People who solder small boards and build models need both hands for the iron and the solder, or for the tool and the part. They need a small bench stand, a "helping hands" magnifier. It holds the work in two clips, enlarges it, lights it, and gives the hot iron a place to rest. The user changes height and angle many times an hour, and every setting has to stay put without drooping. Most work is viewed whole at low power, but chip legs and fine joints need a much closer look.

The stand is used indoors on a dry bench, and needs no sealing. Its light runs on household dry cells, or on a 4.5 V adapter with a 3.5 x 1.35 mm barrel plug, pin positive. Users will sometimes plug in the wrong adapter.

The maker produces small moulded and pressed hand tools. Its moulds may have at most two side slides each, and assembly is by hand with simple jigs.

| Need | Target or limit |
|---|---|
| Yearly volume | 100,000 |
| Base on the bench | at most 110 x 75 mm |
| Height, magnifier level | at most 190 mm |
| Mass with cells | at most 650 g |
| Wide view, eye close | at least 75 mm across, 1.8x or more |
| Close view, eye close | 6x or more |
| Magnifier height adjustment | at least 60 mm |
| Work held between the clips | up to 50 g |
| Clip opening at the tip | at least 5 mm, with at most 12 N of finger force |
| Iron to be parked | up to 100 g, barrel up to 11 mm thick; hot parts touch no plastic |
| Stability | stands on a level bench with the magnifier swung to either side and the iron parked |
| Light from one set of cells | at least 8 hours |
| Wrong adapter | no lasting damage |

## Design

**What the brief comes down to**

The hard case is the magnifier swung square to one side with an iron parked on that side. The base may be only 75 mm wide, so the feet give little leverage. The second case is droop: the joint that carries the magnifier must hold its weight at full reach.

**Design decisions**

1. **Two lenses.** A single 6x lens needs a focal length of 250/(6 − 1) = 50 mm. At 75 mm across it would be over 30 mm thick, weigh about 190 g in glass, and leave under 50 mm of room for the iron. I use a 90 mm acrylic lens of 235 mm focal length, which weighs 45 g and gives 1 + 250/235 = 2.1x. Acrylic scratches more easily than glass, which would weigh 95 g. A 35 mm acrylic lens of 38 mm focal length swings in below it and gives 1 + 250/38 = 7.6x.

2. **A steel stack in a plastic base.** The magnifier weighs about 110 g, centred some 104 mm from the post. A 100 g iron sits about 60 mm out. The stand's pieces add up to 596 g and its three cells to 34 g, 630 g in all. Magnifier and iron together put the centre of gravity at (110 × 104 + 100 × 60)/730 = 24 mm from the middle. The feet reach 35.3 mm.
   - A glass main lens would add 50 g at 117 mm. The stand would weigh 680 g, 30 g over the limit, and the centre of gravity would move to 30 mm.
   - The loaded clips with their crossbar weigh about 124 g. Swung to the same side they sit some 40 mm out, and sliding the crossbar takes 106 g of that 27 mm further: (110 × 104 + 100 × 60 + 124 × 40 + 106 × 27)/780 = 32.4 mm. A 68 mm base, whose feet reach 32.3 mm, would tip, so the base is 74 mm wide.
   - A 40 x 59 x 6.35 mm ballast and a 2 mm weight, about 144 g, sit under the post. The cells lie in front of them. Two 4.76 mm weights in place of the thin one would bring the stand to 751 g. The 20 g to spare must carry the fuse, the diode, the stops, the sleeves and the guard, and the stand has to be weighed.

3. **A post with two folded brackets.** Carrying the magnifier on a gooseneck is simpler, but its weight makes 1.1 N × 104 mm = 114 N·mm, and a 6 mm gooseneck holds about 120, which leaves next to nothing against droop. A 7 mm steel post carries two identical U-brackets of 1.9 x 14 mm strip instead. One screw in the back of each U presses on the post and locks height and swing. A second screw draws the legs together on an 11 mm ball. Separate screws let the user change height without losing the angle.

4. **Ball grip.** The magnifier needs about 1.1 N × 79 mm = 87 N·mm at its ball. A hard turn of the thumb screw, about 900 N, should put some 500 N on the ball. That grips with 2 × 0.15 × 500 × 5.5 = 825 N·mm. About 400 N of screw force is enough in use. The brackets are C45, hardened so that the legs spring back.

5. **Crossbar and clips.** A second ball carries a holder with a 5.8 x 105 mm crossbar. Two swivels slide and roll on it, each with its own lock screw. Each clip turns on a stem under a spring washer. The clip spring is 1 mm wire and gives about 78 N·mm shut and 130 N·mm open. The tip closes with 78/21.5 = 3.6 N.

6. **Iron rest.** An open coil of 1.5 mm wire sheds heat and has no plastic in it. It tapers from 28.5 mm inside at the mouth to a 12.5 mm eye, which guides the barrel and stops a slim collar. Its stem stands in the ballast, where an M3 set screw locks it.

7. **Light.** A lamp head of well under 40 g, 100 mm out, needs less than 40 N·mm, so a gooseneck suits it. Five white LEDs need about 3 V each. Two cells give only 3 V with nothing left for a resistor; three AAA cells give 4.5 V, the same as the adapter. A plug in the socket disconnects the cells. A resettable fuse and a 5 V suppressor diode are to guard against a wrong adapter; neither is drawn yet. Such a diode conducts only from about 7 V, where the LEDs take (7 − 3)/(4.5 − 3) = 2.7 times their current, so they and their resistors must be chosen to bear that.

**How each family is made at 100,000 a year**

- Shell, floor, door, lens frame, arm pieces, lamp shells, button and reflector: injection-moulded ABS. They need draft, cored bosses and openings under hooks, with no more than two slides each. The lamp window is moulded acrylic.
- Knobs: ABS moulded over headed M4 screws.
- Top plate, ballast and weight: blanked steel. The plate is embossed and painted; the others are zinc plated, and the ballast is drilled and tapped.
- Brackets, clip jaws, levers and battery contacts: folded in progressive dies.
- Post: cropped wire with a turned foot. Ball stud: cold headed. Bar holder and crossbar: turned.
- Swivels and clip stems: zinc die castings, whose bodies need draft.
- Coil, stem and clip springs: formed wire. The coil is resistance welded to its stem before plating.
- LED board: etched FR4, with its parts soldered on.
- Bought: lenses, gooseneck, socket, switch, cells, feet, washers, rivets and standard screws.

**Order of assembly**

1. Lay the ballast under the top plate and press the post through both. Add the weight, lock washer and M5 nut.
2. Slide on the lower bracket with the bar holder in it. Stand the iron rest and gooseneck in the ballast and tighten their set screws.
3. Raise the shell, with its socket fitted, to the plate. Solder the leads to socket and contacts. Add the floor with contacts and feet, and drive two screws from above and two from below. Fit cells and door.
4. Solder the leads from the gooseneck to the LED board. Close the lamp shells round window, reflector, board, button and the gooseneck's nut.
5. Push the crossbar through its holder. Build each clip on its swivel and slide it on.
6. Close the lens frame round lens and ball stud, and pin on the swing arm. Fit the upper bracket to the ball and slide it down the post.

**Check against the brief**

| Target | Verdict |
|---|---|
| Base | Met: 101 x 74 mm, over the power socket's rim |
| Height | Met: 162 mm as set, about 172 mm with the bracket at the top of the post |
| Mass | Met by calculation: 630 g with cells, to be weighed |
| Wide view | Met: 86 mm clear with the lamp moved aside and the small lens folded down, 2.1x |
| Close view | Met: 7.6x |
| Height adjustment | Met: about 80 mm, with the lamp swung aside |
| No droop | Not shown: the magnifier's ball grips with about 825 × 400/900 = 367 N·mm against 87, but only until the knob creeps; the small lens's pivot has to be worked out |
| 50 g of work | Met by calculation: each clip holds 2 × 0.15 × 3.6 = 1.1 N by friction |
| Clip opening | Met: about 7 mm at the tip, for 130/13 = 10 N |
| Iron | Weight met: 1 N × 37 mm/4.6 mm³ = 8 MPa in the stem; barrel met: 12.5 mm eye; clearance to plastic **missed**: the lower bracket's knob can be swung against the barrel, and the magnifier's frame against the coil |
| Stability | Met by calculation for magnifier and iron, 24 mm of 35.3, to be tested; not shown with the loaded clips out on that side too |
| Light | 1000 mAh/100 mA = 10 h, dimming as the cells run down; to be tested |
| Wrong adapter | **Missed** as drawn, without fuse and diode; to be tested once they are in |

**Weak spots**

- With magnifier, loaded clips and iron all on the same side, and the crossbar slid out that way until its other swivel meets the holder, the centre of gravity lies only 2.9 mm inside the feet. The lamp bent that way, the iron rest's own weight and the holder leaned outward aren't in that sum and may use it up. With that swivel taken off, the crossbar slides further and can tip the stand. It needs a stop; where it sits has to be worked out with all of these counted, and tested.
- An 11 mm barrel passes about 5 mm from the lower bracket and its plastic knob. A slim iron that sits askew comes closer, and swinging the clips some 25° away from the iron brings the knob against the barrel. The rest must move until even an askew barrel clears the knob at every setting; its place has to be worked out together with the balance of the stand, as it may take the iron further out. The lamp, or the magnifier when lowered, can also bring ABS against the hot coil; a metal guard must keep them off, and is still to be designed.
- An iron that goes in more than about 100 mm rests its tip on the painted steel plate. A wire stop under the eye must catch it first; long irons then stand further out.
- The clamp force passes through the knob's ABS under the screw head. That is 400/20.6 = 19 MPa in use, but 44 MPa at 900 N, where ABS will creep. A steel sleeve from the head to the bracket must carry it instead. Repeated hard tightening has to be tested.

The model that follows has neither the crossbar's stop, the knobs' sleeves, the coil's guard nor the changes to the iron rest yet. It can't be released without them, nor while it lacks the fuse and diode against a wrong adapter.

design.py (build123d, millimetres) builds the pieces and their assembly, and ends with product, the parts list, where each made piece names the folder of its shop programs. Its other words: bodies: what moves as one, the first standing still; joins: how the copies of a body hold; joints: a tree, each at 0 in the pose drawn; holds_by: the pair that keeps a setting, or hand, or load; flexible: thin and springy; springs: their two ends; cables: drawn only; order: each copy with the way it comes from, and how far; show: about six seconds of the product at work; set: formed after fitting; comes_out: pulls right out; carries: the load of its use; yearly: how many are made in a year; spec: the ratings, loads, sizes and flows of such a product; turn: leaves its place by turning. Part 1 of 2:

FILE: design.py
"""Helping-hands soldering stand: two clips, a magnifier with a swing-in lens, an LED lamp on a gooseneck and a coil for the iron."""
import functools
import itertools
import math

from build123d import *


# Base
BASE_L, BASE_W, BASE_H, BASE_R, BASE_LEAN, BASE_WALL = 100, 74, 23, 5, 4, 2.2
SKIRT_Z = 1  # the feet lift the shell off the bench
TOP_Z = SKIRT_Z + BASE_H
PLATE_L, PLATE_W, PLATE_R, PLATE_T = 94.4, 68.4, 2.2, 1.52
PLATE_Z = TOP_Z - PLATE_T
TRAY_X, TRAY_SIDE, TRAY_R, TRAY_DEEP = 17, 33, 3, 1.8
FRONT_SCREWS = [(40, -22.5), (40, 22.5)]
SINK_D, SINK_HOLE = 5.5, 3.3
POST_X, POST_D, POST_L, POST_TIP = -25, 7, 137, 1.2
POST_M, POST_FOOT, POST_PLAIN, POST_SEAT, POST_SEAT_L = 5, 15, 9, 5.15, 8  # the seat is knurled and pressed into the ballast
NECK_AT, STEM_AT = (-25.5, -15), (-41, 23.5)
DECK_Z = PLATE_Z - 1.8
BALLAST_X, BALLAST_L, BALLAST_W, BALLAST_R, BALLAST_T, WEIGHT_T = -25.5, 40, 59, 3.2, 6.35, 2  # the ballast and the weight balance the magnifier at any swing
BALLAST_Z = PLATE_Z - BALLAST_T
WEIGHT_Z, SET_M, SET_L, SET_Z = BALLAST_Z - WEIGHT_T, 3, 4, BALLAST_Z + BALLAST_T / 2  # set screws lock the gooseneck and the iron holder
REAR_SCREWS, WELL_Z = [(-13, -22), (-13, 22)], WEIGHT_Z - 2
FLOOR_Z, FLOOR_TOP, FEET, FOOT_D = 2.2, 4, (88, 62.6), 8
SOCKET_Y, SOCKET_Z, SOCKET_M, SOCKET_FLATS, SOCKET_TAG = 10, 10.5, 8, 7.3, 2.6  # 3.5 x 1.35 barrel socket for a 4.5 V adapter, pin plus
SOCKET = Location((-BASE_L / 2 + (SOCKET_Z - SKIRT_Z) * math.tan(math.radians(BASE_LEAN)), SOCKET_Y, SOCKET_Z), (0, BASE_LEAN - 90, 0))
NOTCH_W, NOTCH_L, NOTCH_R = 13, 16.5, 6  # the socket's room in the weight

# Battery bay for three AAA cells
CELL_D, CELL_L, CELL_PITCH, CELL_Z = 10.3, 44.3, 11.4, 9
BAY_X, BAY_L, BAY_W, BAY_WALL, BAY_TOP, BAY_DRAFT = 14, 34.4, 50.6, 1.8, 19.3, 3
FINGER_W, FINGER_TOP, BAY_WINDOW = 18, 15, 2.4
DOOR_L, DOOR_W, DOOR_T, DOOR_PLAY = 44, 53.5, 1.5, 0.2
DOOR_TOP, CATCH_Z = FLOOR_Z + DOOR_T, FLOOR_TOP + DOOR_PLAY
LATCH_W, LATCH_H, LATCH_OUT, LATCH_LEG, LATCH_BARB, LIP_Z, TONGUE_Y, TONGUE_W = 14, 12, 4.2, 1.25, 0.6, FLOOR_Z - 0.3, 14, 6
CONTACT_T, CONTACT_R, CONTACT_W, CONTACT_FREE = 0.3, 0.6, 6, 6  # free: the degrees by which a leaf stands further open than it sits
CONTACTS = [(CELL_PITCH, 1), (-CELL_PITCH / 2, 2)]  # place along each end wall, leaves
TAG_W, TAG_Z, TAG_HOLE, TAG_HOLE_Y, BACK_Z, SLIT_Z = 3, -12.6, 1.5, 4.1, -11.5, -0.2
CONTACT_LINE = [(5.6, TAG_Z), (-0.15, TAG_Z), (-0.15, 1), (-1.95, 1), (-2.76, -10.2), (-0.9, -13.9)]  # middle of the strip: tag, back, fold, leaf, lead-in
WALL_TOP = Location((0, BAY_W / 2 - (BAY_TOP - DOOR_TOP) * math.tan(math.radians(BAY_DRAFT)), BAY_TOP), (BAY_DRAFT, 0, 0))
END_CONTACTS, BRIDGES = [[Location((BAY_X, 0, 0), (0, 0, turn)) * Pos(X=x) * WALL_TOP for turn in (0, 180)] for x, _ in CONTACTS]

# Brackets and thumb screws
STRIP_T, STRIP_W, STRIP_GAP = 1.9, 14, 8.2
STRIP_R = 1.5 * STRIP_T  # the tightest fold that this steel takes
BRACKET_BACK, CLAMP_X, BALL_X, BRACKET_TIP, TIP_R = -12, 15, 25.5, 32, 2.8
BALL_D, BALL_NECK, SLOT_W = 11, 5, 6.3
SEAT_D = math.sqrt(BALL_D**2 - STRIP_GAP**2)
POST_HOLE, CLAMP_HOLE = 7.2, 4.5
SCREW_M, SCREW_HEAD, SCREW_HEAD_H = 4, 6.5, 2.6  # knurled head
LONG_SCREW, SHORT_SCREW = (16, 5), (11.5, 1.6)  # length out of the knob, and in it up to the head
LARGE_KNOB, SMALL_KNOB = (16, 5.5, 4, 14), (13.5, 5, 0.7, 12)  # across, high, collar's height, flutes
COLLAR_D = 7.5

# Magnifier; its origin is on the lens axis, in the seam
LENS_D, LENS_EDGE, LENS_BULGE, LENS_Z, LENS_CLEAR = 90, 1.5, 4.43, 7.5, 87  # f 235, 2.1x
LENS_REACH, RING_R, RING_H, RING_TOP_R, RIB_SIZE, NECK_BLEND = 91, 55.3, 14.3, 44.8, (10, 16), 12
FRAME_NECK = [(-79, 11, 7.8), (-70, 11.4, 9.6), (-62, 13, 11.5), (-55, 17.5, 13), (-49, 24, 13.8), (-43, 30, 13.8)]  # x, half width, height
TROUGH = [(-79, 11, 13.8), (-70, 11.4, 13.4), (-61, 13.3, 13)]
FRAME_WALL, COVER_T, LENS_PLAY = 1.8, 1.5, 0.3
STUD_D, STUD_L, STUD_NECK, STUD_SCREW_X, CRADLE_X = 6, 27.5, (4.7, 7.6), -72, -65.5  # shank
RING_SCREW_R, RING_SINK, STUD_HEAD_Z, STUD_HOLE = 50.2, 3.8, -9, 3
PIVOT_X, PIVOT_Z, EYE_R, EYE_GAP, EYE_T, PIVOT_HOLE = -55.5, -8.7, 4, 15, 2.5, 3.3
ARM_HALF, KNUCKLE_X, KNUCKLE_D = 3, 26, 11
SPIGOT_D, SPIGOT_H = 4.25, ARM_HALF + 0.55  # carries a wave washer under its screw
POCKET_MOUTH, POCKET_L = 43.25, 7.5
TAB_TIP, TAB_W, TAB_T, TAB_PLAY = 33.4, 8, 2.4, 0.1
CATCH_TIP, CATCH_ROOT, CATCH_W, CATCH_SLIT, BARB_END, BARB_H = 35.5, 44.8, 2.8, 0.9, 37.1, 0.6  # the tab's sprung catch
RIM_X, RIM_D, RIM_H = 64.5, 39, 5.2
SMALL_LENS_D, SMALL_LENS_EDGE, SMALL_LENS_BULGE, SMALL_LENS_Z = 35, 1, 4.6, -0.9  # f 38, 7.5x
RIM_BORE, HOOK_Z, HOOK_W, HOOK_BARB = SMALL_LENS_D + 0.24, SMALL_LENS_Z + SMALL_LENS_EDGE + 0.25, 9.6, 0.5

# Crossbar and clips
BAR_D, BAR_L, BAR_HOLE, BAR_X, BAR_NEAR, BAR_CHAMFER = 5.8, 105, 6, 19, -56, 0.5
BAR_DROP = 0.75  # the hole lies under the holder's axis, which leaves the thumb screw 4 of thread
HOLDER_D, HOLDER_L, HOLDER_CONE, HOLDER_NOSE, NECK_FILLET = 12.5, 25.5, (9, 14), 2.5, 1.6
SWIVEL_D, SWIVEL_LOW, SWIVEL_TOP, SWIVEL_DISC, SWIVEL_BOSS, SWIVEL_ARM = 11.5, -5.2, 12, 1.3, 7.2, 6.6
CLIP_AT = (27.5, 0, 9.7)  # the rivet, from the bar's axis
ARM_BACK, ARM_FRONT, SHANK_COLLAR = -3.5, 5.5, 5.4
SHANK_D, SHANK_HOLE, SHANK_PIN, SHANK_GROOVE, RING_X, RING_T, SPIGOT_END = 4, 4.1, 3, 2.3, ARM_BACK - 0.7, 0.6, -12  # groove for a DIN 6799 clip 2.3
CLIP_T, CLIP_R, RIVET_D, RIVET_HOLE = 0.61, 0.5, 2, 2.1
JAW_LOW, JAW_HALF, JAW_TAPER, JAW_TAIL, JAW_TIP, BITE_Z = -4.8, 3.85, 2.2, -19.5, 21.5, -2.6
SHANK_Z = CLIP_AT[2] + BITE_Z
WING_L, WING_Z, WING_R, WING_FLAT = 5, -2.2, 1.2, 1.4
LEVER_TOP, LEVER_HALF, LEVER_SLOPE, PAD_X, PAD_R, PAD_HOLE = 3.9, 2.95, 13, -13, 2.9, 1.4
TOOTH_PITCH, TOOTH_H, TEETH = 2.2, 0.8, 5
SPRING_WIRE, SPRING_R, SPRING_PITCH, SPRING_TURNS, SPRING_LEG, SPRING_LEGS, SPRING_WOUND = 1, 3, 1.02, 3, 7.5, (2, 14.9), 30
SPRING = Location((0, 0, (JAW_LOW + LEVER_TOP) / 2), (90, 0, 0))  # midway between jaw and lever

# Iron holder
COIL_WIRE = 1.5
COIL_EYE = (7, 1.6)  # the last turn is wound small: it stops a slim iron's collar and leads the tip clear of the lower bracket
COIL_TURNS = [COIL_EYE] + [(11, 1.6)] * 3 + [(11.5 + 0.5 * k, 8) for k in range(7)] + [(15, 1.6)] * 3  # radius and pitch of each turn
STEM_D, STEM_RISE, STEM_BEND, STEM_LEAN, STEM_SWING = 3.6, 6, 10, 33, 91
STEM_BARE, STEM_L, COIL_SWING = 14.5, 83, 10  # straight length up to the coil, and in all
STEM_FOOT = NECK_FOOT = TOP_Z - BALLAST_Z  # both stand on the weight

# Gooseneck and lamp; the lamp's origin is in its seam, where the gooseneck enters
NECK_D, NECK_BORE, NECK_PITCH, NECK_SWING, NECK_FOOT_D, NECK_GRIP = 6.1, 3.2, 1.8, 15, 8, 5
NECK_LINE = [(0, 0), (-2, 25), (-3.5, 50), (0, 72), (11.5, 88.5), (28, 97.5), (46, 99), (64.5, 91.5)]
FERRULE_D, FERRULE_L, NIPPLE_M, NIPPLE_END, HEAD_NUT, NECK_WALL_X = 7.2, 9, 6, 11.8, (8, 2), 12.2  # M6x0.75 head end; its nut lies in a pocket of the shells
LAMP_DROOP, LAMP_ROLL, LAMP_WALL = 28, 48, 1.5
LAMP_ROWS = [(0, 5.1, 5.1, 5.1), (4.5, 5.3, 5.3, 5.3), (9, 5.7, 5.7, 5.7), (13.5, 6.8, 6.7, 6.5), (17.5, 9.2, 8.3, 7.8), (21.5, 11.9, 10, 9.2), (27, 14.1, 11.3, 10.2),
             (34, 15, 11.8, 10.6), (42, 14.6, 11.4, 10.5), (50, 13.2, 10.3, 9.8), (57, 11, 8.6, 8.2), (62, 8.6, 6.7, 6.4), (65.5, 6, 4.7, 4.5), (67.7, 3.1, 2.4, 2.3), (68.4, 0.9, 0.7, 0.7)]  # x, half width, up, down
BUTTON_X, BUTTON_SIZE, BUTTON_TOP, COLLAR_TOP, COLLAR_ROOF = 26.2, (5.6, 3.6), 17.3, 14.9, 13.7
BUTTON_Z, EAR_Z = COLLAR_ROOF - 0.3, 12.3
LAMP_SCREWS, LAMP_HEAD_Z, BOARD_SCREWS = [(17, 0), (59.5, 0)], -2.3, [(30, -7.5), (30, 7.5)]
BOARD_LINE = [(20.5, 6.5), (27.5, 10.6), (44, 10.6), (50, 8.8), (54, 4.5)]
BOARD_Z, BOARD_T, WIRE_PADS = 2.9, 1, [(23.5, -5.6), (23.5, 5.6)]
BOARD_HOLE, KEY_HOLE, PIN_HOLE = 2.4, 1.9, 0.9
LIGHT_X, LED_STEP, WINDOW_R, WINDOW_SEAT, WINDOW_TOP, REFLECTOR_BACK, KEY_X = 43, 4.65, 10.2, -7.3, -6.1, 0.7, -8.6
LEDS = [(0, 0), *[(x * LED_STEP, y * LED_STEP) for x in (-1, 1) for y in (-1, 1)]]
SWITCH_W, SWITCH_H, SWITCH_OUT, SWITCH_STEM, SWITCH_TRAVEL, SWITCH_PINS = 5.8, 7, 10, 2.8, 2, (2, 4.5)

CUT = Mode.SUBTRACT
UP = (Align.CENTER, Align.CENTER, Align.MIN)
DOWN = (Align.CENTER, Align.CENTER, Align.MAX)


def tan(degrees):
    return math.tan(math.radians(degrees))


def polar(r, degrees):
    return r * math.cos(math.radians(degrees)), r * math.sin(math.radians(degrees))


def peg(d, z0, z1, draft=1):
    """A moulded boss or hole: d across at z0, narrowing toward z1."""
    return Solid.make_cone(d / 2, d / 2 - abs(z1 - z0) * tan(draft), abs(z1 - z0), Plane((0, 0, z0), z_dir=(0, 0, z1 - z0)))


def pad(length, width, r, z0, z1, x=0, y=0, draft=1):
    """A moulded block or pocket with round corners: full size at z0, narrowing toward z1."""
    with BuildPart() as block:
        with BuildSketch(Plane((x, y, z0), x_dir=(1, 0, 0), z_dir=(0, 0, z1 - z0))):
            RectangleRounded(length, width, r) if r else Rectangle(length, width)
        extrude(amount=abs(z1 - z0), taper=draft)
    return block.part


def turned(*corners):
    """The outline (radius, z) revolved about z."""
    with BuildPart() as part:
        with BuildSketch(Plane.XZ):
            Polygon(*corners, align=None)
        revolve()
    return part.part


def arch(x, half, high, full=0.55, lean=0.0):
    """A shell's section across x, from the seam up to high (or down); full 0.55 is half an ellipse."""
    poles = [(half, 0), (half - 0.03 * abs(high), full * high), (full * half, high), (0, high)]
    sides = [Edge.make_bezier(*[(x + lean * abs(z), s * y, z) for y, z in poles]) for s in (1, -1)]
    return Wire([*sides, Edge.make_line((x, half, 0), (x, -half, 0))])


def hull(rows):
    """Half a shell's body, lofted through rows of arches; both ends have draft."""
    return Solid.make_loft([arch(*rows[0], lean=0.025), *[arch(*row) for row in rows[1:-1]], arch(*rows[-1], lean=-0.025)])


# ---------------------------------------------------------------- base

def socket_hole(play, length):
    with BuildPart() as hole:
        Cylinder(SOCKET_M / 2 + play, length, align=DOWN)
        Box(2 * SOCKET_M, SOCKET_FLATS + 2 * play, 2 * length, mode=Mode.INTERSECT)
    return hole.part


def socket_opening(outside=2):
    """Level through the leaning wall, as its slide draws."""
    return Location((SOCKET * Pos(Z=-BASE_WALL / 2)).position, (0, -90, 0)) * Pos(Z=outside) * socket_hole(0.15, outside + 1.6)


def make_base_shell():
    with BuildPart() as shell:
        add(pad(BASE_L, BASE_W, BASE_R, SKIRT_Z, TOP_Z, draft=BASE_LEAN))
        fillet(shell.edges().group_by(Axis.Z)[-1], 0.4)
        for wall, top in (BASE_WALL, DECK_Z), (1.3, FLOOR_TOP):  # the room and the rebate for the floor
            add(pad(BASE_L - 2 * wall, BASE_W - 2 * wall, BASE_R - wall, SKIRT_Z, top, draft=BASE_LEAN), mode=CUT)
        add(pad(PLATE_L + 0.5, PLATE_W + 0.5, PLATE_R + 0.2, TOP_Z, PLATE_Z), mode=CUT)
        add(pad(BALLAST_L + 1, BALLAST_W + 1, BALLAST_R + 0.5, PLATE_Z, DECK_Z, x=BALLAST_X), mode=CUT)
        add(pad(TRAY_SIDE + 5, TRAY_SIDE + 5, 5, PLATE_Z, DECK_Z, x=TRAY_X + 0.3), mode=CUT)
        with Locations(*FRONT_SCREWS):
            add(peg(SINK_HOLE + 0.1, PLATE_Z, DECK_Z), mode=CUT)
        add(socket_opening(), mode=CUT)
    return shell.part


def make_base_floor():
    latch_x = BAY_X + DOOR_L / 2
    with BuildPart() as floor:
        add(pad(BASE_L - 3.2, BASE_W - 3.2, BASE_R - 1.6, FLOOR_Z, FLOOR_TOP, draft=BASE_LEAN))
        add(pad(DOOR_L + 2 * DOOR_PLAY, DOOR_W + 2 * DOOR_PLAY, 1, FLOOR_TOP, FLOOR_Z, x=BAY_X, draft=-1), mode=CUT)
        add(pad(2 * (LATCH_OUT + DOOR_PLAY), LATCH_W + 1, 0.5, FLOOR_TOP, FLOOR_Z, x=latch_x, draft=-1), mode=CUT)
        add(pad(6, LATCH_W - 1, 0.5, FLOOR_Z, FLOOR_Z + 0.8, x=latch_x + LATCH_OUT + 2, draft=20), mode=CUT)  # lets a fingertip under the latch's lip
        add(pad(5, 2, 0, DOOR_TOP, FLOOR_Z, x=BAY_X, y=DOOR_W / 2, draft=-1), mode=CUT)  # clears the door's gate
        add(pad(BAY_L + 2 * BAY_WALL, DOOR_W + 4, 0.8, DOOR_TOP, DOOR_TOP + BAY_WALL, x=BAY_X, draft=BAY_DRAFT))  # ledges on which the door shuts
        add(bay_block())
        add(pad(BAY_L, BAY_W, 0.5, DOOR_TOP, BAY_TOP - BAY_WALL, x=BAY_X, draft=BAY_DRAFT), mode=CUT)
        add([*bay_windows(), *tag_slits(), finger_notch()], mode=CUT)
        for k, end in itertools.product((-1, 0, 1), (-1, 1)):  # each cell's plus and minus
            with Locations((BAY_X + k * CELL_PITCH, 17 * end, BAY_TOP - BAY_WALL)), PolarLocations(0, 2 if (end > 0) == bool(k) else 1, angular_range=180):
                Box(5, 1, 0.4, align=DOWN)
        for y in -11, 11:  # cradles
            add(pad(BAY_L + 1, 1.3, 0, BAY_TOP - BAY_WALL, CELL_Z + 3, x=BAY_X, y=y))
        with Locations((BAY_X, 0, CELL_Z)), GridLocations(CELL_PITCH, 0, 3, 1):
            Cylinder(CELL_D / 2 + 0.15, 30, rotation=(90, 0, 0), mode=CUT)
        with Locations(*REAR_SCREWS):
            add(peg(10, FLOOR_TOP, WEIGHT_Z))
            add(peg(6.8, FLOOR_Z, WELL_Z), mode=CUT)
            add(peg(3.5, WELL_Z, WEIGHT_Z), mode=CUT)
        with Locations((POST_X, 0)):  # a socket spanner reaches the post's nut
            add(peg(13, FLOOR_TOP, FLOOR_Z), mode=CUT)
        with Locations(*FRONT_SCREWS):
            add(peg(6.4, FLOOR_TOP, DECK_Z))
            add(peg(2.4, DECK_Z, DECK_Z - 7.5, 0.5), mode=CUT)
            add(peg(3, FLOOR_Z, DECK_Z - 9), mode=CUT)
    return floor.part


def contact_width(leaves):
    return CONTACT_W + (leaves - 1) * CELL_PITCH


def bay_block():
    return pad(BAY_L + 2 * BAY_WALL, BAY_W + 2 * BAY_WALL, 0.8, DOOR_TOP, BAY_TOP, x=BAY_X, draft=BAY_DRAFT)


def finger_notch():
    """Opens the bay's front wall, so that a finger in the latch's slot lifts the first cell."""
    return pad(3 * BAY_WALL, FINGER_W, 0, DOOR_TOP, FINGER_TOP, x=BAY_X + BAY_L / 2 + 0.5, draft=BAY_DRAFT) & bay_block()


def bay_windows():
    """An opening in the bay's roof for each contact: the leaf snaps through it, and it keeps the fold against the wall."""
    roof, lean = BAY_TOP - BAY_WALL, (BAY_TOP - BAY_WALL - DOOR_TOP) * tan(BAY_DRAFT)
    return [Location((BAY_X, 0, 0), (0, 0, turn)) * pad(contact_width(leaves) + 0.6, BAY_WINDOW, 0, roof, BAY_TOP, x=x, y=(BAY_W - BAY_WINDOW) / 2 - lean, draft=BAY_DRAFT) for x, leaves in CONTACTS for turn in (0, 180)]


def tag_slits():
    """Open at the top: a contact goes down its wall with its lead already soldered, until its tag lies on the sill."""
    with BuildPart() as slit:
        with BuildSketch(Plane.XZ):
            with Locations((0, TAG_Z - CONTACT_T / 2)):
                Polygon((-TAG_W / 2 - 0.15, 0), (TAG_W / 2 + 0.15, 0), (TAG_W / 2 + 0.4, 14), (-TAG_W / 2 - 0.4, 14), align=None)
        extrude(amount=-2 * BAY_WALL)
    return [at * slit.part for at in END_CONTACTS + BRIDGES]


def latch_width():
    return pad(20, LATCH_W, 0, LIP_Z - 1.2, LATCH_H + 3, x=DOOR_L / 2, draft=3)


def make_battery_door():
    end, out, leg = DOOR_L / 2, DOOR_L / 2 + LATCH_OUT, LATCH_LEG
    with BuildPart() as door:
        with BuildSketch(Plane.XZ):  # folded latch: a fingertip presses its free leg inward and lifts it by the lip; the fold's chamfer leads it into the slot
            Polygon((end - leg - 0.1, DOOR_TOP), (end - 0.05, DOOR_TOP), (end + 0.2, LATCH_H), (out - leg - 1.1, LATCH_H), (out - leg, LIP_Z - 1.1), (out + 0.9, LIP_Z - 1.1), (out + 1, LIP_Z - 0.1), (out, LIP_Z),
                    (out, CATCH_Z), (out + DOOR_PLAY + LATCH_BARB, CATCH_Z + 0.1), (out - 0.4, CATCH_Z + 2.7), (out - 1.15, LATCH_H + 0.3), (out - 2.1, LATCH_H + leg), (end - leg + 0.3, LATCH_H + leg), align=None)
        extrude(amount=LATCH_W, both=True)
        add(latch_width(), mode=Mode.INTERSECT)
        add(pad(DOOR_L, DOOR_W, 0.8, FLOOR_Z, DOOR_TOP))
        with BuildSketch(Plane.XZ.offset(TONGUE_Y), Plane.XZ.offset(-TONGUE_Y)):  # tongues that hook over the floor
            Polygon((-end + 0.05, DOOR_TOP), (-end + 1.5, DOOR_TOP), (-end + 1.2, CATCH_Z + 1.1), (-end - 1.9, CATCH_Z + 1.1), (-end - 2, CATCH_Z), (-end + 0.05, CATCH_Z), align=None)
        extrude(amount=TONGUE_W / 2, both=True)
    return door.part

def contact(leaves):
    """A hairpin with a leaf for each cell. Its back bears on the bay's end wall, and its tag stands free outside it."""
    with BuildPart() as strip:
        with BuildSketch(Plane.YZ):
            with BuildLine():
                FilletPolyline(*CONTACT_LINE, radius=CONTACT_R + CONTACT_T / 2)
            trace(line_width=CONTACT_T)
        extrude(amount=contact_width(leaves) / 2, both=True)
        if leaves == 2:
            with Locations((0, -CONTACT_T - 0.1, SLIT_Z)):
                Box(CELL_PITCH - CONTACT_W, 6, 15, align=(Align.CENTER, Align.MAX, Align.MAX), mode=CUT)
        with Locations((0, -CONTACT_T - 0.1, BACK_Z)), GridLocations(TAG_W + 10, 0, 2, 1):
            Box(10, 8, 3, align=(Align.CENTER, Align.MIN, Align.MAX), mode=CUT)
        with Locations((0, TAG_HOLE_Y, TAG_Z)):
            Cylinder(TAG_HOLE / 2, 1, mode=CUT)
    return strip.part


def make_end_contact():
    return contact(1)


def make_bridge_contact():
    return contact(2)


PLATE_HOLES = [((POST_X, 0), POST_M + 0.4), (NECK_AT, NECK_FOOT_D + 0.4), (STEM_AT, STEM_D + 0.4)]

def make_top_plate():
    with BuildPart() as plate:
        with BuildSketch(Plane.XY.offset(PLATE_Z)):
            RectangleRounded(PLATE_L, PLATE_W, PLATE_R)
        extrude(amount=PLATE_T)
        for face, mode in (PLATE_Z, Mode.ADD), (TOP_Z, CUT):  # the sunk tray
            add(pad(TRAY_SIDE, TRAY_SIDE, TRAY_R, face - TRAY_DEEP, face, x=TRAY_X, draft=-45), mode=mode)
        for at, d in PLATE_HOLES:
            with Locations((*at, TOP_Z)):
                Hole(d / 2)
        with Locations(*[(*at, TOP_Z) for at in FRONT_SCREWS]):
            CounterSinkHole(SINK_HOLE / 2, SINK_D / 2, counter_sink_angle=90)
    return plate.part


BALLAST_HOLES = [((POST_X, 0), POST_M + 0.1), (NECK_AT, NECK_FOOT_D + 0.2), (STEM_AT, STEM_D + 0.1)]
SET_SCREWS = [(NECK_AT, NECK_FOOT_D, -1), (STEM_AT, STEM_D, 1)]  # what each bears on: its place, its diameter, and from which side
WEIGHT_HOLES = [((POST_X, 0), POST_M + 0.5), (NECK_AT, NECK_FOOT_D - 1.6), *[(at, 4.8) for at in REAR_SCREWS]]


def ballast_outline(holes):
    with BuildSketch() as outline:
        with Locations((BALLAST_X, 0)):
            RectangleRounded(BALLAST_L, BALLAST_W, BALLAST_R)
        for at, d in holes:
            with Locations(at):
                Circle(d / 2, mode=CUT)
    return outline.sketch


def make_ballast():
    with BuildPart() as ballast:
        with BuildSketch(Plane.XY.offset(BALLAST_Z)):
            add(ballast_outline(BALLAST_HOLES + [(at, SET_M) for at in REAR_SCREWS]))
        extrude(amount=BALLAST_T)
        for at, _, side in SET_SCREWS:
            with Locations((*at, SET_Z)):
                Cylinder(SET_M / 2, BALLAST_W / 2, rotation=(-90 * side, 0, 0), align=UP, mode=CUT)
    return ballast.part


def make_weight():
    rear = BALLAST_X - BALLAST_L / 2
    with BuildPart() as weight:
        with BuildSketch() as plan:
            add(ballast_outline(WEIGHT_HOLES))
            with Locations((rear, SOCKET_Y)):
                RectangleRounded(2 * NOTCH_L, NOTCH_W, NOTCH_R, mode=CUT)
            fillet([v for v in plan.vertices().group_by(Axis.X)[0] if abs(v.Y - SOCKET_Y) < NOTCH_W / 2 + 0.1], BALLAST_R)
        extrude(amount=WEIGHT_T)
    return weight.part


def make_post():
    r, seat, foot = POST_D / 2, POST_SEAT / 2, POST_M / 2
    return turned((0, -POST_FOOT), (foot - 0.6, -POST_FOOT), (foot, 0.6 - POST_FOOT), (foot, -POST_SEAT_L - 0.4), (seat, -POST_SEAT_L), (seat, 0), (r, 0), (r, POST_L - POST_TIP), (r - POST_TIP, POST_L), (0, POST_L))


# ---------------------------------------------------------------- brackets and thumb screws

def bracket_leg():
    """A leg in plan, with the post's hole, the ball's seat and the slot for its neck."""
    with BuildSketch() as leg:
        with Locations((BRACKET_TIP, 0)):
            RectangleRounded(60, STRIP_W, TIP_R, align=(Align.MAX, Align.CENTER))
            Rectangle(2 * (BRACKET_TIP - BALL_X), SLOT_W, mode=CUT)
        fillet([v for v in leg.vertices().group_by(Axis.X)[-1] if abs(v.Y) < SLOT_W / 2 + 0.1], 1)
        with Locations((BALL_X, 0)):
            Circle(SEAT_D / 2, mode=CUT)
        Circle(POST_HOLE / 2, mode=CUT)
    return leg.sketch


def make_bracket():
    with BuildPart() as bracket:
        with BuildSketch(Plane.XZ):
            for wall, mode in (0, Mode.ADD), (STRIP_T, CUT):
                with Locations((BRACKET_BACK + wall, 0)):
                    RectangleRounded(60, STRIP_GAP + 2 * (STRIP_T - wall), STRIP_R + STRIP_T - wall, align=(Align.MIN, Align.CENTER), mode=mode)
        extrude(amount=STRIP_W / 2, both=True)
        extrude(bracket_leg(), amount=STRIP_GAP, both=True, mode=Mode.INTERSECT)
        with Locations((CLAMP_X, 0)):
            Cylinder(CLAMP_HOLE / 2, STRIP_GAP, align=UP, mode=CUT)
            Cylinder(SCREW_M / 2, STRIP_GAP, align=DOWN, mode=CUT)
        with Locations((BRACKET_BACK, 0)):
            Cylinder(SCREW_M / 2, 3 * STRIP_T, rotation=(0, 90, 0), mode=CUT)
    return bracket.part


def thumb_screw(out, inside):
    r, head, top = SCREW_M / 2, SCREW_HEAD / 2, inside + SCREW_HEAD_H
    return turned((0, -out), (r - 0.5, -out), (r, 0.5 - out), (r, inside), (head, inside), (head, top - 0.3), (head - 0.3, top), (0, top))


def make_long_screw():
    return thumb_screw(*LONG_SCREW)


def make_short_screw():
    return thumb_screw(*SHORT_SCREW)


def knob(d, high, collar, flutes, screw):
    with BuildPart() as grip:
        add(peg(d, collar, collar + high))
        with PolarLocations(d / 2 + 0.8, flutes, 180 / flutes):
            add(peg(2.8, collar + high, collar), mode=CUT)
        add(turned((0, collar), (d, collar), (d, collar + high - 2), (d / 2 - 2, collar + high), (0, collar + high)), mode=Mode.INTERSECT)
        add(turned((SCREW_HEAD / 2 + 1, collar), (d / 2 - 1.5, collar), (d / 2 - 1.6, collar + 2.2), (SCREW_HEAD / 2 + 1.1, collar + 2.2)), mode=CUT)  # cored from below
        add(peg(COLLAR_D, collar, 0))
        add(screw, mode=CUT)
    return grip.part


def make_large_knob():
    return knob(*LARGE_KNOB, make_long_screw())


def make_small_knob():
    return knob(*SMALL_KNOB, make_short_screw())


# ---------------------------------------------------------------- magnifier

def make_ball_stud():
    r, (start, end) = STUD_D / 2, STUD_NECK
    with BuildPart() as stud:
        Sphere(BALL_D / 2)
        add(turned((0, 0), (r, 0), (r, STUD_L - 0.4), (r - 0.4, STUD_L), (0, STUD_L)))
        add(turned((BALL_NECK / 2, start), (STUD_D, start), (STUD_D, end), (BALL_NECK / 2, end)), mode=CUT)
        with Locations((0, 0, LENS_REACH + STUD_SCREW_X)):
            Cylinder(STUD_HOLE / 2, STUD_D + 1, rotation=(0, 90, 0), mode=CUT)
    return stud.part


def ring_section(*outline):
    """Straight from the first point round the last ones, then an arc through the second to the third."""
    with BuildSketch(Plane.XZ) as section:
        with BuildLine():
            ThreePointArc(*outline[:3])
            Polyline(*outline[2:], outline[0])
        make_face()
    return section.sketch


LIP = (LENS_D - LENS_CLEAR) / 2 * 0.2 - 0.005  # the lens's faces rise so much under the lips


def frame_room():
    with BuildPart() as room:
        revolve(ring_section((RING_R - FRAME_WALL, 0), (50.5, 7.2), (47, 11.3), (46.7, 4.5), (LENS_D / 2 + LENS_PLAY + 0.1, 4.5), (LENS_D / 2 + LENS_PLAY, LENS_Z + LENS_EDGE + 0.1),
                             (LENS_CLEAR / 2, LENS_Z + LENS_EDGE + LIP + 0.1), (0, LENS_Z + LENS_EDGE + LIP + 0.1), (0, 0)))
        with BuildPart(mode=Mode.PRIVATE) as neck:
            add(hull([(x + FRAME_WALL, half - FRAME_WALL - 0.4 * k, high - FRAME_WALL - 0.2 * k) for k, (x, half, high) in enumerate(FRAME_NECK)]))
            add(peg(2 * 47.4, -1, RING_H, -1), mode=CUT)
        add(neck.part)
    return room.part


def make_frame_top():
    with BuildPart() as rib:  # an arched pad that fades into the ring
        revolve(ring_section((RING_R + 1, 0), (52.8, 8.4), (47, 13.2), (47, 0)).rotate(Axis.Z, -20), revolution_arc=40)
        with BuildSketch(Plane.YZ):
            with Locations((0, -2)):
                Ellipse(*RIB_SIZE)
        extrude(amount=2 * RING_R, mode=Mode.INTERSECT)
    with BuildPart() as frame:
        revolve(ring_section((RING_R, 0), (52, 8.2), (41.6, 17), (0, 17), (0, 0)))
        add(hull(FRAME_NECK))
        fillet(frame.edges(Select.NEW), NECK_BLEND)
        split(bisect_by=Plane.XY.offset(RING_H), keep=Keep.BOTTOM)
        with PolarLocations(0, 5, -120, 300):
            add(rib.part)
        with BuildPart(mode=Mode.PRIVATE) as room:
            add(frame_room())
            with PolarLocations(RING_SCREW_R, 3):  # bosses, tied to both walls
                add([peg(4.6, 0, RING_H, -1), pad(9, 1.1, 0, 5, RING_H, draft=-0.5)], mode=CUT)
            with Locations((STUD_SCREW_X, 0)):
                add(peg(6, 0, RING_H, -1), mode=CUT)
            add(pad(1.1, 30, 0, 0, RING_H, x=CRADLE_X, draft=-0.5), mode=CUT)  # bears on the stud's end
        add(room.part, mode=CUT)
        add(turned((0, LENS_Z), (LENS_CLEAR / 2, LENS_Z), (LENS_CLEAR / 2, LENS_Z + LENS_EDGE + 0.9), (RING_TOP_R, RING_H), (0, RING_H)), mode=CUT)
        with PolarLocations(RING_SCREW_R, 3):
            add(peg(1.8, 0, 7.8, 0.5), mode=CUT)
        with Locations((STUD_SCREW_X, 0)):
            add(peg(2.35, 0, 7.6, 0.5), mode=CUT)
    return frame.part


def stud_notch(out=0):
    """The U in which the ball stud lies."""
    with BuildPart() as notch:
        with BuildSketch(Plane.YZ.offset(TROUGH[0][0] - out)):
            with Locations((0, -STUD_D / 2)):
                Circle(STUD_D / 2)
                Polygon((-STUD_D / 2, 0), (STUD_D / 2, 0), (STUD_D / 2 + 0.2, STUD_D / 2), (-STUD_D / 2 - 0.2, STUD_D / 2), align=None)
        extrude(amount=CRADLE_X + 1 - TROUGH[0][0] + out)
    return notch.part


def seam_relief():
    """Keeps the halves apart at the neck, so that their screw clamps the stud."""
    return pad(17.5, 32, 0, 0, -0.2, x=TROUGH[0][0] + 7.75, draft=45)


def make_frame_bottom():
    with BuildPart() as frame:
        add(turned((LENS_CLEAR / 2 - 0.3, -COVER_T), (RING_R - 1, -COVER_T), (RING_R - 0.1, 0), (LENS_D / 2 + 0.1, 0), (LENS_D / 2, LENS_Z), (LENS_CLEAR / 2, LENS_Z - LIP)))
        with BuildSketch():  # closes the neck where it flares into the ring
            Polygon(*[(x, half - 0.2) for x, half, _ in FRAME_NECK[2:5]], *[(x, 0.2 - half) for x, half, _ in FRAME_NECK[4:1:-1]], align=None)
        extrude(amount=-COVER_T, taper=10)
        add(hull([(x, half, -deep, 0.6) for x, half, deep in TROUGH]))
        with BuildPart(mode=Mode.PRIVATE) as eyes:  # for the swing arm
            with BuildSketch(Plane.XZ):
                with Locations((PIVOT_X, PIVOT_Z)):
                    Circle(EYE_R)
                    Polygon((-EYE_R, 0), (EYE_R, 0), (EYE_R + 0.4, -PIVOT_Z - 1), (-EYE_R - 3, -PIVOT_Z - 1), align=None)
                    Circle(PIVOT_HOLE / 2, mode=CUT)
            extrude(amount=EYE_GAP, both=True)
            with GridLocations(0, EYE_GAP + EYE_T, 1, 2):
                add(pad(30, EYE_T - 2 * PIVOT_Z * tan(0.6), 0, 0, -RING_H, x=PIVOT_X, draft=0.6), mode=Mode.INTERSECT)
        add(eyes.part)
        with BuildPart(mode=Mode.PRIVATE) as room:
            add(hull([(x + (1 - k) * FRAME_WALL, half - FRAME_WALL, FRAME_WALL - deep, 0.6) for k, (x, half, deep) in enumerate(TROUGH)]))
            with Locations((STUD_SCREW_X, 0)):
                add(peg(8.6, -STUD_D, -RING_H, -1), mode=CUT)
            add(pad(1.1, 30, 0, 0, -RING_H, x=CRADLE_X, draft=-0.5), mode=CUT)
        add([room.part, stud_notch(), seam_relief()], mode=CUT)
        with Locations((STUD_SCREW_X, 0)):
            add([peg(6.2, -RING_H, STUD_HEAD_Z), peg(3.3, STUD_HEAD_Z, -STUD_D)], mode=CUT)
        with PolarLocations(RING_SCREW_R, 3):
            add(turned((0, -COVER_T), (RING_SINK / 2, -COVER_T), (1.2, RING_SINK / 2 - 1.2 - COVER_T), (1.2, 0), (0, 0)), mode=CUT)
    return frame.part


def lens(d, edge, bulge):
    with BuildPart() as glass:
        with BuildSketch(Plane.XZ):
            with BuildLine():
                TangentArc((0, edge + bulge), (d / 2, edge), tangent=(1, 0))
                Line((d / 2, edge), (d / 2, 0))
                TangentArc((0, -bulge), (d / 2, 0), tangent=(1, 0))
                Line((0, -bulge), (0, edge + bulge))
            make_face()
        revolve()
    return glass.part


def make_main_lens():
    return lens(LENS_D, LENS_EDGE, LENS_BULGE)


def make_small_lens():
    return lens(SMALL_LENS_D, SMALL_LENS_EDGE, SMALL_LENS_BULGE)


def make_swing_arm():
    with BuildPart() as arm:
        Cylinder(EYE_R - 0.5, EYE_GAP - 0.08, rotation=(90, 0, 0))
        for side in -1, 1:  # shank, block and waist
            add([pad(11, 9, 0, 0, side * 1.6, x=6), pad(6, 12, 0.8, 0, side * ARM_HALF, x=13.5), pad(4.4, 9, 0, 0, side * ARM_HALF, x=18)])
        add(pad(6.5, 6, 0.8, ARM_HALF, 1.8 - ARM_HALF, x=15.3), mode=CUT)
        add(pad(4, 7, 0, 0, ARM_HALF - 0.4, x=21))
        with Locations((KNUCKLE_X, 0)):
            add(peg(KNUCKLE_D, 0, ARM_HALF))
            add(peg(SPIGOT_D + 0.3, ARM_HALF, 0, 0.5), mode=CUT)
        add(pivot_bore(), mode=CUT)
    return arm.part


def pivot_bore(reach=EYE_GAP / 2):
    return [Rot(X=90) * peg(PIVOT_HOLE, 0, side * reach, -0.5) for side in (1, -1)]


def tab(play, start, end):
    """A lens rim's tab, or with play its pocket in the link."""
    return Rot(Y=90) * pad(TAB_T + play, TAB_W + play, 0, start, end, draft=-0.5)


def tab_pocket(end=POCKET_MOUTH + 1):
    return tab(TAB_PLAY, TAB_TIP - 0.3, end)


def barb_window():
    """Cored from below; the barb of the rim's catch springs into it."""
    return pad(BARB_END - CATCH_TIP + 0.1, CATCH_W + 0.6, 0, -TAB_T / 2, -ARM_HALF, x=(BARB_END + CATCH_TIP) / 2 - 0.1, draft=-0.5)


def make_lens_link():
    with BuildPart() as link:
        with Locations((KNUCKLE_X, 0)):
            add([peg(KNUCKLE_D, 0, -ARM_HALF), peg(SPIGOT_D, 0, SPIGOT_H, 0.5)])
        add(pad(4, 7, 0, 0, 0.4 - ARM_HALF, x=31))
        for side in -1, 1:  # waist and pocket
            add([pad(4.4, TAB_W + 2.6, 0, 0, side * ARM_HALF, x=34), pad(POCKET_L, 14, 0.8, 0, side * ARM_HALF, x=POCKET_MOUTH - POCKET_L / 2)])
        add([tab_pocket(), barb_window()], mode=CUT)
        with Locations((KNUCKLE_X, 0)):
            add(peg(1.8, SPIGOT_H, -ARM_HALF, 0.5), mode=CUT)
    return link.part


def hook_gaps():
    """Gaps in the small lens's seat, through which the tool forms the hooks."""
    with BuildPart() as gaps:
        with PolarLocations(SMALL_LENS_D / 2, 3, 90):
            add(pad(6, HOOK_W, 0, HOOK_Z, -RIM_H / 2, draft=-3))
        Cylinder(RIM_BORE / 2, 2 * RIM_H, mode=Mode.INTERSECT)
    return Pos(X=RIM_X) * gaps.part


def make_lens_rim():
    r, seat, half, under, start = RIM_BORE / 2, SMALL_LENS_Z, RIM_H / 2, 0.05 - TAB_T / 2, CATCH_TIP - CATCH_SLIT
    with BuildPart() as hook:
        with BuildSketch(Plane.XZ):
            Polygon((r - HOOK_BARB, HOOK_Z), (r + 0.3, HOOK_Z), (r + 0.3, half), (r - HOOK_BARB, HOOK_Z + 0.3), align=None)
        extrude(amount=HOOK_W / 2, both=True)
    with BuildPart() as rim:
        with Locations((RIM_X, 0)):
            add([peg(RIM_D, 0, half, 2), peg(RIM_D, 0, -half, 4)])
        add([pad(3.4, 10.4, 0, 0, side * 1.9, x=POCKET_MOUTH + 1.7) for side in (1, -1)])  # the neck seats on the link
        add(tab(0, TAB_TIP, CATCH_ROOT))
        chamfer(rim.faces().sort_by(Axis.X)[0].edges(), 0.3)
        with BuildPart(mode=Mode.PRIVATE) as relief:  # frees the catch inside the tab's rigid frame
            add([pad(CATCH_ROOT - start, CATCH_W + 2 * CATCH_SLIT, 0, 0, side * half, x=(CATCH_ROOT + start) / 2, draft=-1) for side in (1, -1)])
            add(pad(20, CATCH_W, 0, 0, -TAB_T / 2, x=CATCH_TIP + 10), mode=CUT)
        add(relief.part, mode=CUT)
        with BuildSketch(Plane.XZ):  # its barb has a ramp on both sides, so the rim pulls out by hand
            Polygon((CATCH_TIP + 0.05, under), (CATCH_TIP + 0.8, under - BARB_H), (BARB_END - 0.5, under - BARB_H), (BARB_END, under), align=None)
        extrude(amount=CATCH_W / 2 - 0.05, both=True)
        with Locations((RIM_X, 0)):  # the lens snaps onto its seat under three hooks
            add(turned((0, -half), (r - 0.7, -half), (r - 0.75, seat - 0.35), (SMALL_LENS_D / 2, seat), (r, seat), (r, HOOK_Z), (r + 0.1, half), (0, half)), mode=CUT)
            with PolarLocations(0, 3, 90):
                add(hook.part)
        add(hook_gaps(), mode=CUT)
    return rim.part


# ---------------------------------------------------------------- crossbar and clips

def holder_outline():
    """Half the holder in (radius, z), from the ball's pole to the nose."""
    r, neck = HOLDER_D / 2, BALL_NECK / 2
    root = math.sqrt((BALL_D / 2 + NECK_FILLET) ** 2 - (neck + NECK_FILLET) ** 2)
    with BuildLine() as line:
        ball = TangentArc((0, -BALL_D / 2), Vector(neck + NECK_FILLET, root).normalized() * BALL_D / 2, tangent=(1, 0))
        TangentArc(ball @ 1, (neck, root), tangent=ball % 1)
        Polyline((neck, root), (neck, HOLDER_CONE[0]), (r, HOLDER_CONE[1]), (r, HOLDER_L - HOLDER_NOSE), (r - HOLDER_NOSE, HOLDER_L))
    return line.edges()


def make_bar_holder():
    with BuildPart() as holder:
        with BuildSketch(Plane.XZ):
            with BuildLine():
                add(holder_outline())
                Polyline((HOLDER_D / 2 - HOLDER_NOSE, HOLDER_L), (0, HOLDER_L), (0, -BALL_D / 2))
            make_face()
        revolve()
        with Locations((BAR_DROP, 0, BAR_X)):
            Cylinder(BAR_HOLE / 2, 2 * HOLDER_D, rotation=(90, 0, 0), mode=CUT)
            Cylinder(SCREW_M / 2, HOLDER_D, rotation=(0, -90, 0), align=UP, mode=CUT)
    return holder.part


def make_crossbar():
    with BuildPart() as bar:
        Cylinder(BAR_D / 2, BAR_L, align=UP)
        chamfer(bar.edges().filter_by(GeomType.CIRCLE), BAR_CHAMFER)
    return bar.part

def make_clip_stem():
    """About the clip's rivet. The shank turns in the swivel; the jaw's wings are crimped over the spigot, between the collar and a lug."""
    pin, groove, shank, collar = SHANK_PIN / 2, SHANK_GROOVE / 2, SHANK_D / 2, SHANK_COLLAR / 2
    tail, ring, end = CLIP_AT[0] + JAW_TAIL, RING_X - RING_T, RING_X - RING_T - 1
    with BuildPart() as stem:
        for x in JAW_TAIL, SPIGOT_END:
            with BuildSketch(Plane((x, 0, JAW_LOW + CLIP_T), x_dir=(0, 1, 0), z_dir=(1, 0, 0))) as section:
                Rectangle(2 * (JAW_HALF - CLIP_T - x * tan(JAW_TAPER)), WING_Z + WING_R - JAW_LOW - CLIP_T + 0.02, align=(Align.CENTER, Align.MIN))
                fillet(section.vertices().group_by(Axis.Y)[-1], WING_R)
                fillet(section.vertices().group_by(Axis.Y)[0], CLIP_R)
        loft()
        add(pad(1.6, 5, 0.3, WING_Z, WING_Z + WING_R + CLIP_T, x=JAW_TAIL + WING_L + 0.95, draft=2))
        with Locations(Location((-CLIP_AT[0], 0, BITE_Z), (0, 90, 0))):
            add(turned((0, end), (pin - 0.3, end), (pin, end + 0.3), (pin, ring), (groove, ring), (groove, RING_X + 0.05), (pin, RING_X + 0.05), (pin, ARM_BACK + 0.3),
                       (shank - 0.3, ARM_BACK + 0.3), (shank, ARM_BACK + 0.6), (shank, ARM_FRONT), (collar, ARM_FRONT), (collar, tail), (0, tail)))
    return stem.part

def swivel_body():
    middle, half, low, top = (SWIVEL_LOW + SWIVEL_TOP) / 2, (SWIVEL_D - 1) / 2, SWIVEL_LOW + 0.5, SWIVEL_TOP - 0.5
    with BuildPart() as body:
        for width, high, z in (13, 1.8, SWIVEL_LOW + 0.9), (13, SWIVEL_DISC, SWIVEL_TOP - SWIVEL_DISC / 2), (1.8, top - low, middle):  # end discs and rib, with flat flanks that draw from the die
            with BuildSketch(Plane.XZ):
                with Locations((0, z)):
                    Rectangle(width, high)
            extrude(amount=6, both=True, taper=2)
        Cylinder(SWIVEL_D / 2, 30, mode=Mode.INTERSECT)
        with BuildSketch(Plane.XZ):  # web, cut back for the stem's washer
            Polygon((-half, low), (half, low), (half, top), (ARM_BACK + 0.2, top), (ARM_BACK + 0.2, 2), (-half, 2), align=None)
        extrude(amount=2, both=True, taper=2)
        with Locations(Rot(X=90), Rot(X=-90)):
            add(peg(9.8, 0, 5.3, 2))
        with Locations((ARM_BACK, 0, SHANK_Z)):
            Cylinder(SWIVEL_ARM / 2, ARM_FRONT - ARM_BACK, rotation=(0, 90, 0), align=UP)
        Cylinder(3.4, SWIVEL_BOSS, rotation=(0, -90, 0), align=UP)
    return body.part


def make_swivel():
    with BuildPart() as swivel:
        add(swivel_body())
        Cylinder(BAR_HOLE / 2, 2 * SWIVEL_D, rotation=(90, 0, 0), mode=CUT)
        Cylinder(SCREW_M / 2, SWIVEL_D, rotation=(0, -90, 0), align=UP, mode=CUT)
        with Locations((0, 0, SHANK_Z)):
            Cylinder(SHANK_HOLE / 2, 2 * SWIVEL_D, rotation=(0, 90, 0), mode=CUT)
    return swivel.part


def teeth():
    """The line along which the jaws meet, from the tip back."""
    return [(JAW_TIP - 0.5 - k * TOOTH_PITCH / 2, BITE_Z + TOOTH_H * (0.5 - k % 2)) for k in range(2 * TEETH + 1)]


def in_lever(x, z):
    return polar(math.hypot(x, z), math.degrees(math.atan2(z, x)) + LEVER_SLOPE)


JAW_WALL = [(JAW_TIP, BITE_Z + TOOTH_H / 2), *teeth(), (9, BITE_Z - 0.1), (5.8, BITE_Z - 0.1), *[polar(r, a) for r, a in ((4.6, -2), (3.4, 30), (2.6, 70), (2.6, 110), (3.4, 150), (4.6, 182))],
            (-5.5, BITE_Z + 0.1), (JAW_TAIL + WING_L + 1.5, BITE_Z + 0.1), (JAW_TAIL + WING_L, WING_Z), (JAW_TAIL, WING_Z)]
LEVER_WALL = [in_lever(JAW_TIP - 0.2, BITE_Z + TOOTH_H / 2 + 0.02), *[in_lever(x, z + 0.02) for x, z in teeth()[:-1]], in_lever(10, BITE_Z + 1.2), (6, 0.8), (2.5, -2.3), (-2.4, -3.93), (-3.9, -3.74), (-5.8, 1.8), (PAD_X + PAD_R + 0.1, 2)]


def side_wall(outline, floor, up):
    """One wall of a clip's channel with its bend; the bend starts at y = 0."""
    outer, (x0, x1) = CLIP_R + CLIP_T, (outline[0][0], outline[-1][0])
    with BuildPart() as wall:
        with BuildSketch(Plane.XZ.offset(-outer)):
            Polygon(*outline, (x1, floor + up * outer), (x0, floor + up * outer), align=None)
        extrude(amount=CLIP_T, dir=(0, -1, 0))
        with BuildSketch(Plane.YZ.offset(x1)):
            with Locations((0, floor + up * outer)):
                Circle(outer)
                Circle(CLIP_R, mode=CUT)
                Rectangle(2, 2 * outer, align=(Align.MIN, Align.MAX if up > 0 else Align.MIN), mode=Mode.INTERSECT)
        extrude(amount=x0 - x1)
    return wall.part


JAW_SIDE = Location((0, JAW_HALF - CLIP_R - CLIP_T, 0), (0, 0, -JAW_TAPER))
LEVER_SIDE = Location((0, LEVER_HALF - CLIP_R - CLIP_T, 0))


def make_clip_jaw(wall=JAW_WALL):
    """With another wall it is the blank, whose wings still stand upright."""
    ends = [(JAW_SIDE * Pos(X=x)).position for x in (JAW_TAIL, JAW_TIP)]
    with BuildPart() as side:
        add(side_wall(wall, JAW_LOW, 1))
        if wall is JAW_WALL:
            with BuildSketch(Plane.YZ.offset(JAW_TAIL)):  # the wing that is crimped over the spigot
                with Locations((CLIP_R - WING_R, WING_Z)):
                    Circle(WING_R + CLIP_T)
                    Circle(WING_R, mode=CUT)
                    Rectangle(3, 3, align=Align.MIN, mode=Mode.INTERSECT)
                    with Locations((0, WING_R)):
                        Rectangle(WING_FLAT, CLIP_T, align=(Align.MAX, Align.MIN))
            extrude(amount=WING_L)
        Cylinder(RIVET_HOLE / 2, 4, rotation=(90, 0, 0), mode=CUT)
    with BuildPart() as jaw:
        add(JAW_SIDE * side.part)
        mirror(about=Plane.XZ)
        with BuildSketch(Plane.XY.offset(JAW_LOW)):
            Polygon(*[(p.X, -p.Y) for p in ends], *[(p.X, p.Y) for p in ends[::-1]], align=None)
        extrude(amount=CLIP_T)
    return jaw.part


def make_clip_lever():
    with BuildPart() as lever:
        add(LEVER_SIDE * side_wall(LEVER_WALL, LEVER_TOP, -1))
        mirror(about=Plane.XZ)
        with BuildSketch(Plane.XY.offset(LEVER_TOP)):
            with Locations((PAD_X, 0)):
                Rectangle(LEVER_WALL[0][0] - PAD_X, 2 * LEVER_SIDE.position.Y, align=(Align.MIN, Align.CENTER))
                Circle(PAD_R)  # thumb pad
                Circle(PAD_HOLE / 2, mode=CUT)
        extrude(amount=-CLIP_T)
        Cylinder(RIVET_HOLE / 2, 2 * LEVER_HALF, rotation=(90, 0, 0), mode=CUT)
    return lever.part


SPRING_WRAP = 360 * SPRING_TURNS + 180 - sum(SPRING_LEGS)
SPRING_HALF = SPRING_PITCH * SPRING_WRAP / 720


SPRING_START = Location((0, 0, -SPRING_HALF), (0, 0, SPRING_LEGS[0] - 90))
SPRING_END = Location((0, 0, SPRING_HALF), (0, 0, 90 - SPRING_LEGS[1]))
SPRING_TIPS = [SPRING_START * Pos(SPRING_R, -SPRING_LEG), SPRING_END * Pos(SPRING_R, SPRING_LEG)]  # in the jaw, in the lever


def wire(path, d, coiled=False):
    with BuildPart() as part:
        with BuildSketch(Plane(path @ 0, z_dir=path % 0)):
            Circle(d / 2)
        sweep(path=path, is_frenet=coiled)
    return part.part


def make_clip_spring():
    with BuildLine() as line:
        Helix(SPRING_PITCH, 2 * SPRING_HALF, SPRING_R)
    with BuildPart() as spring:
        add(SPRING_START * wire(line.wire(), SPRING_WIRE, coiled=True))
        with Locations(SPRING_TIPS[0] * Rot(X=-90), SPRING_TIPS[1] * Rot(X=90)):
            Cylinder(SPRING_WIRE / 2 - 0.02, SPRING_LEG + 0.1, align=UP)
    return spring.part


# ---------------------------------------------------------------- iron holder

def make_iron_coil():
    """Left-handed; every turn starts on the z axis, along which the stem is welded."""
    points, z = [], 0
    for r, pitch in COIL_TURNS:
        points += [(x - r, -y, z + pitch * k / 16) for k in range(16) for x, y in [polar(r, 22.5 * k)]]
        z += pitch
    with BuildLine() as line:
        Spline(*points, (0, 0, z))
    return wire(line.wire(), COIL_WIRE, coiled=True)


STEM_KNEE = Location((STEM_BEND - polar(STEM_BEND, STEM_LEAN)[0], 0, STEM_RISE + polar(STEM_BEND, STEM_LEAN)[1]), (0, STEM_LEAN, 0))


def make_coil_stem():
    with BuildLine() as line:
        foot = Line((0, 0, -STEM_FOOT), (0, 0, STEM_RISE))
        knee = TangentArc(foot @ 1, STEM_KNEE.position, tangent=(0, 0, 1))
        Line(knee @ 1, knee @ 1 + (knee % 1) * STEM_L)
    return wire(line.wire(), STEM_D)


# ---------------------------------------------------------------- lamp

@functools.cache
def neck_path():
    way = Vector(polar(1, LAMP_DROOP)[0], 0, -polar(1, LAMP_DROOP)[1])
    with BuildLine() as line:
        Line((0, 0, -NECK_GRIP), (0, 0, 0))
        bow = Spline(*[(x, 0, z) for x, z in NECK_LINE], tangents=[(0, 0, 1), way])
        Line(bow @ 1, bow @ 1 + way * NECK_GRIP)
    return line.wire()


def make_gooseneck_arm():
    path = neck_path()
    turns = round(path.length / NECK_PITCH)
    steps = [((k + at) / turns, r) for k in range(turns) for at, r in ((0, NECK_D / 2 - 0.35), (0.2, NECK_D / 2), (0.8, NECK_D / 2))] + [(1, NECK_D / 2 - 0.35)]
    rings = lambda rows: Solid.make_loft([Wire.make_circle(r, Plane(path @ u, x_dir=(0, 1, 0), z_dir=path % u)) for u, r in rows], ruled=True)
    with BuildPart() as arm:
        add(rings(steps))
        add(rings([(k / 30, NECK_BORE / 2) for k in range(31)]), mode=CUT)
    return arm.part


def make_gooseneck_foot():
    return turned((NECK_BORE / 2, -NECK_FOOT), (NECK_FOOT_D / 2 - 0.4, -NECK_FOOT), (NECK_FOOT_D / 2, 0.4 - NECK_FOOT), (NECK_FOOT_D / 2, 0), (NECK_D / 2 + 0.05, 0), (NECK_D / 2 + 0.05, -NECK_GRIP), (NECK_BORE / 2, -NECK_GRIP))


def make_gooseneck_ferrule():
    bore, grip = NECK_BORE / 2, NECK_D / 2 + 0.05
    return turned((grip, 0), (FERRULE_D / 2, 0), (FERRULE_D / 2, FERRULE_L), (NIPPLE_M / 2, FERRULE_L), (NIPPLE_M / 2, NIPPLE_END), (bore, NIPPLE_END), (bore, NECK_GRIP), (grip, NECK_GRIP))
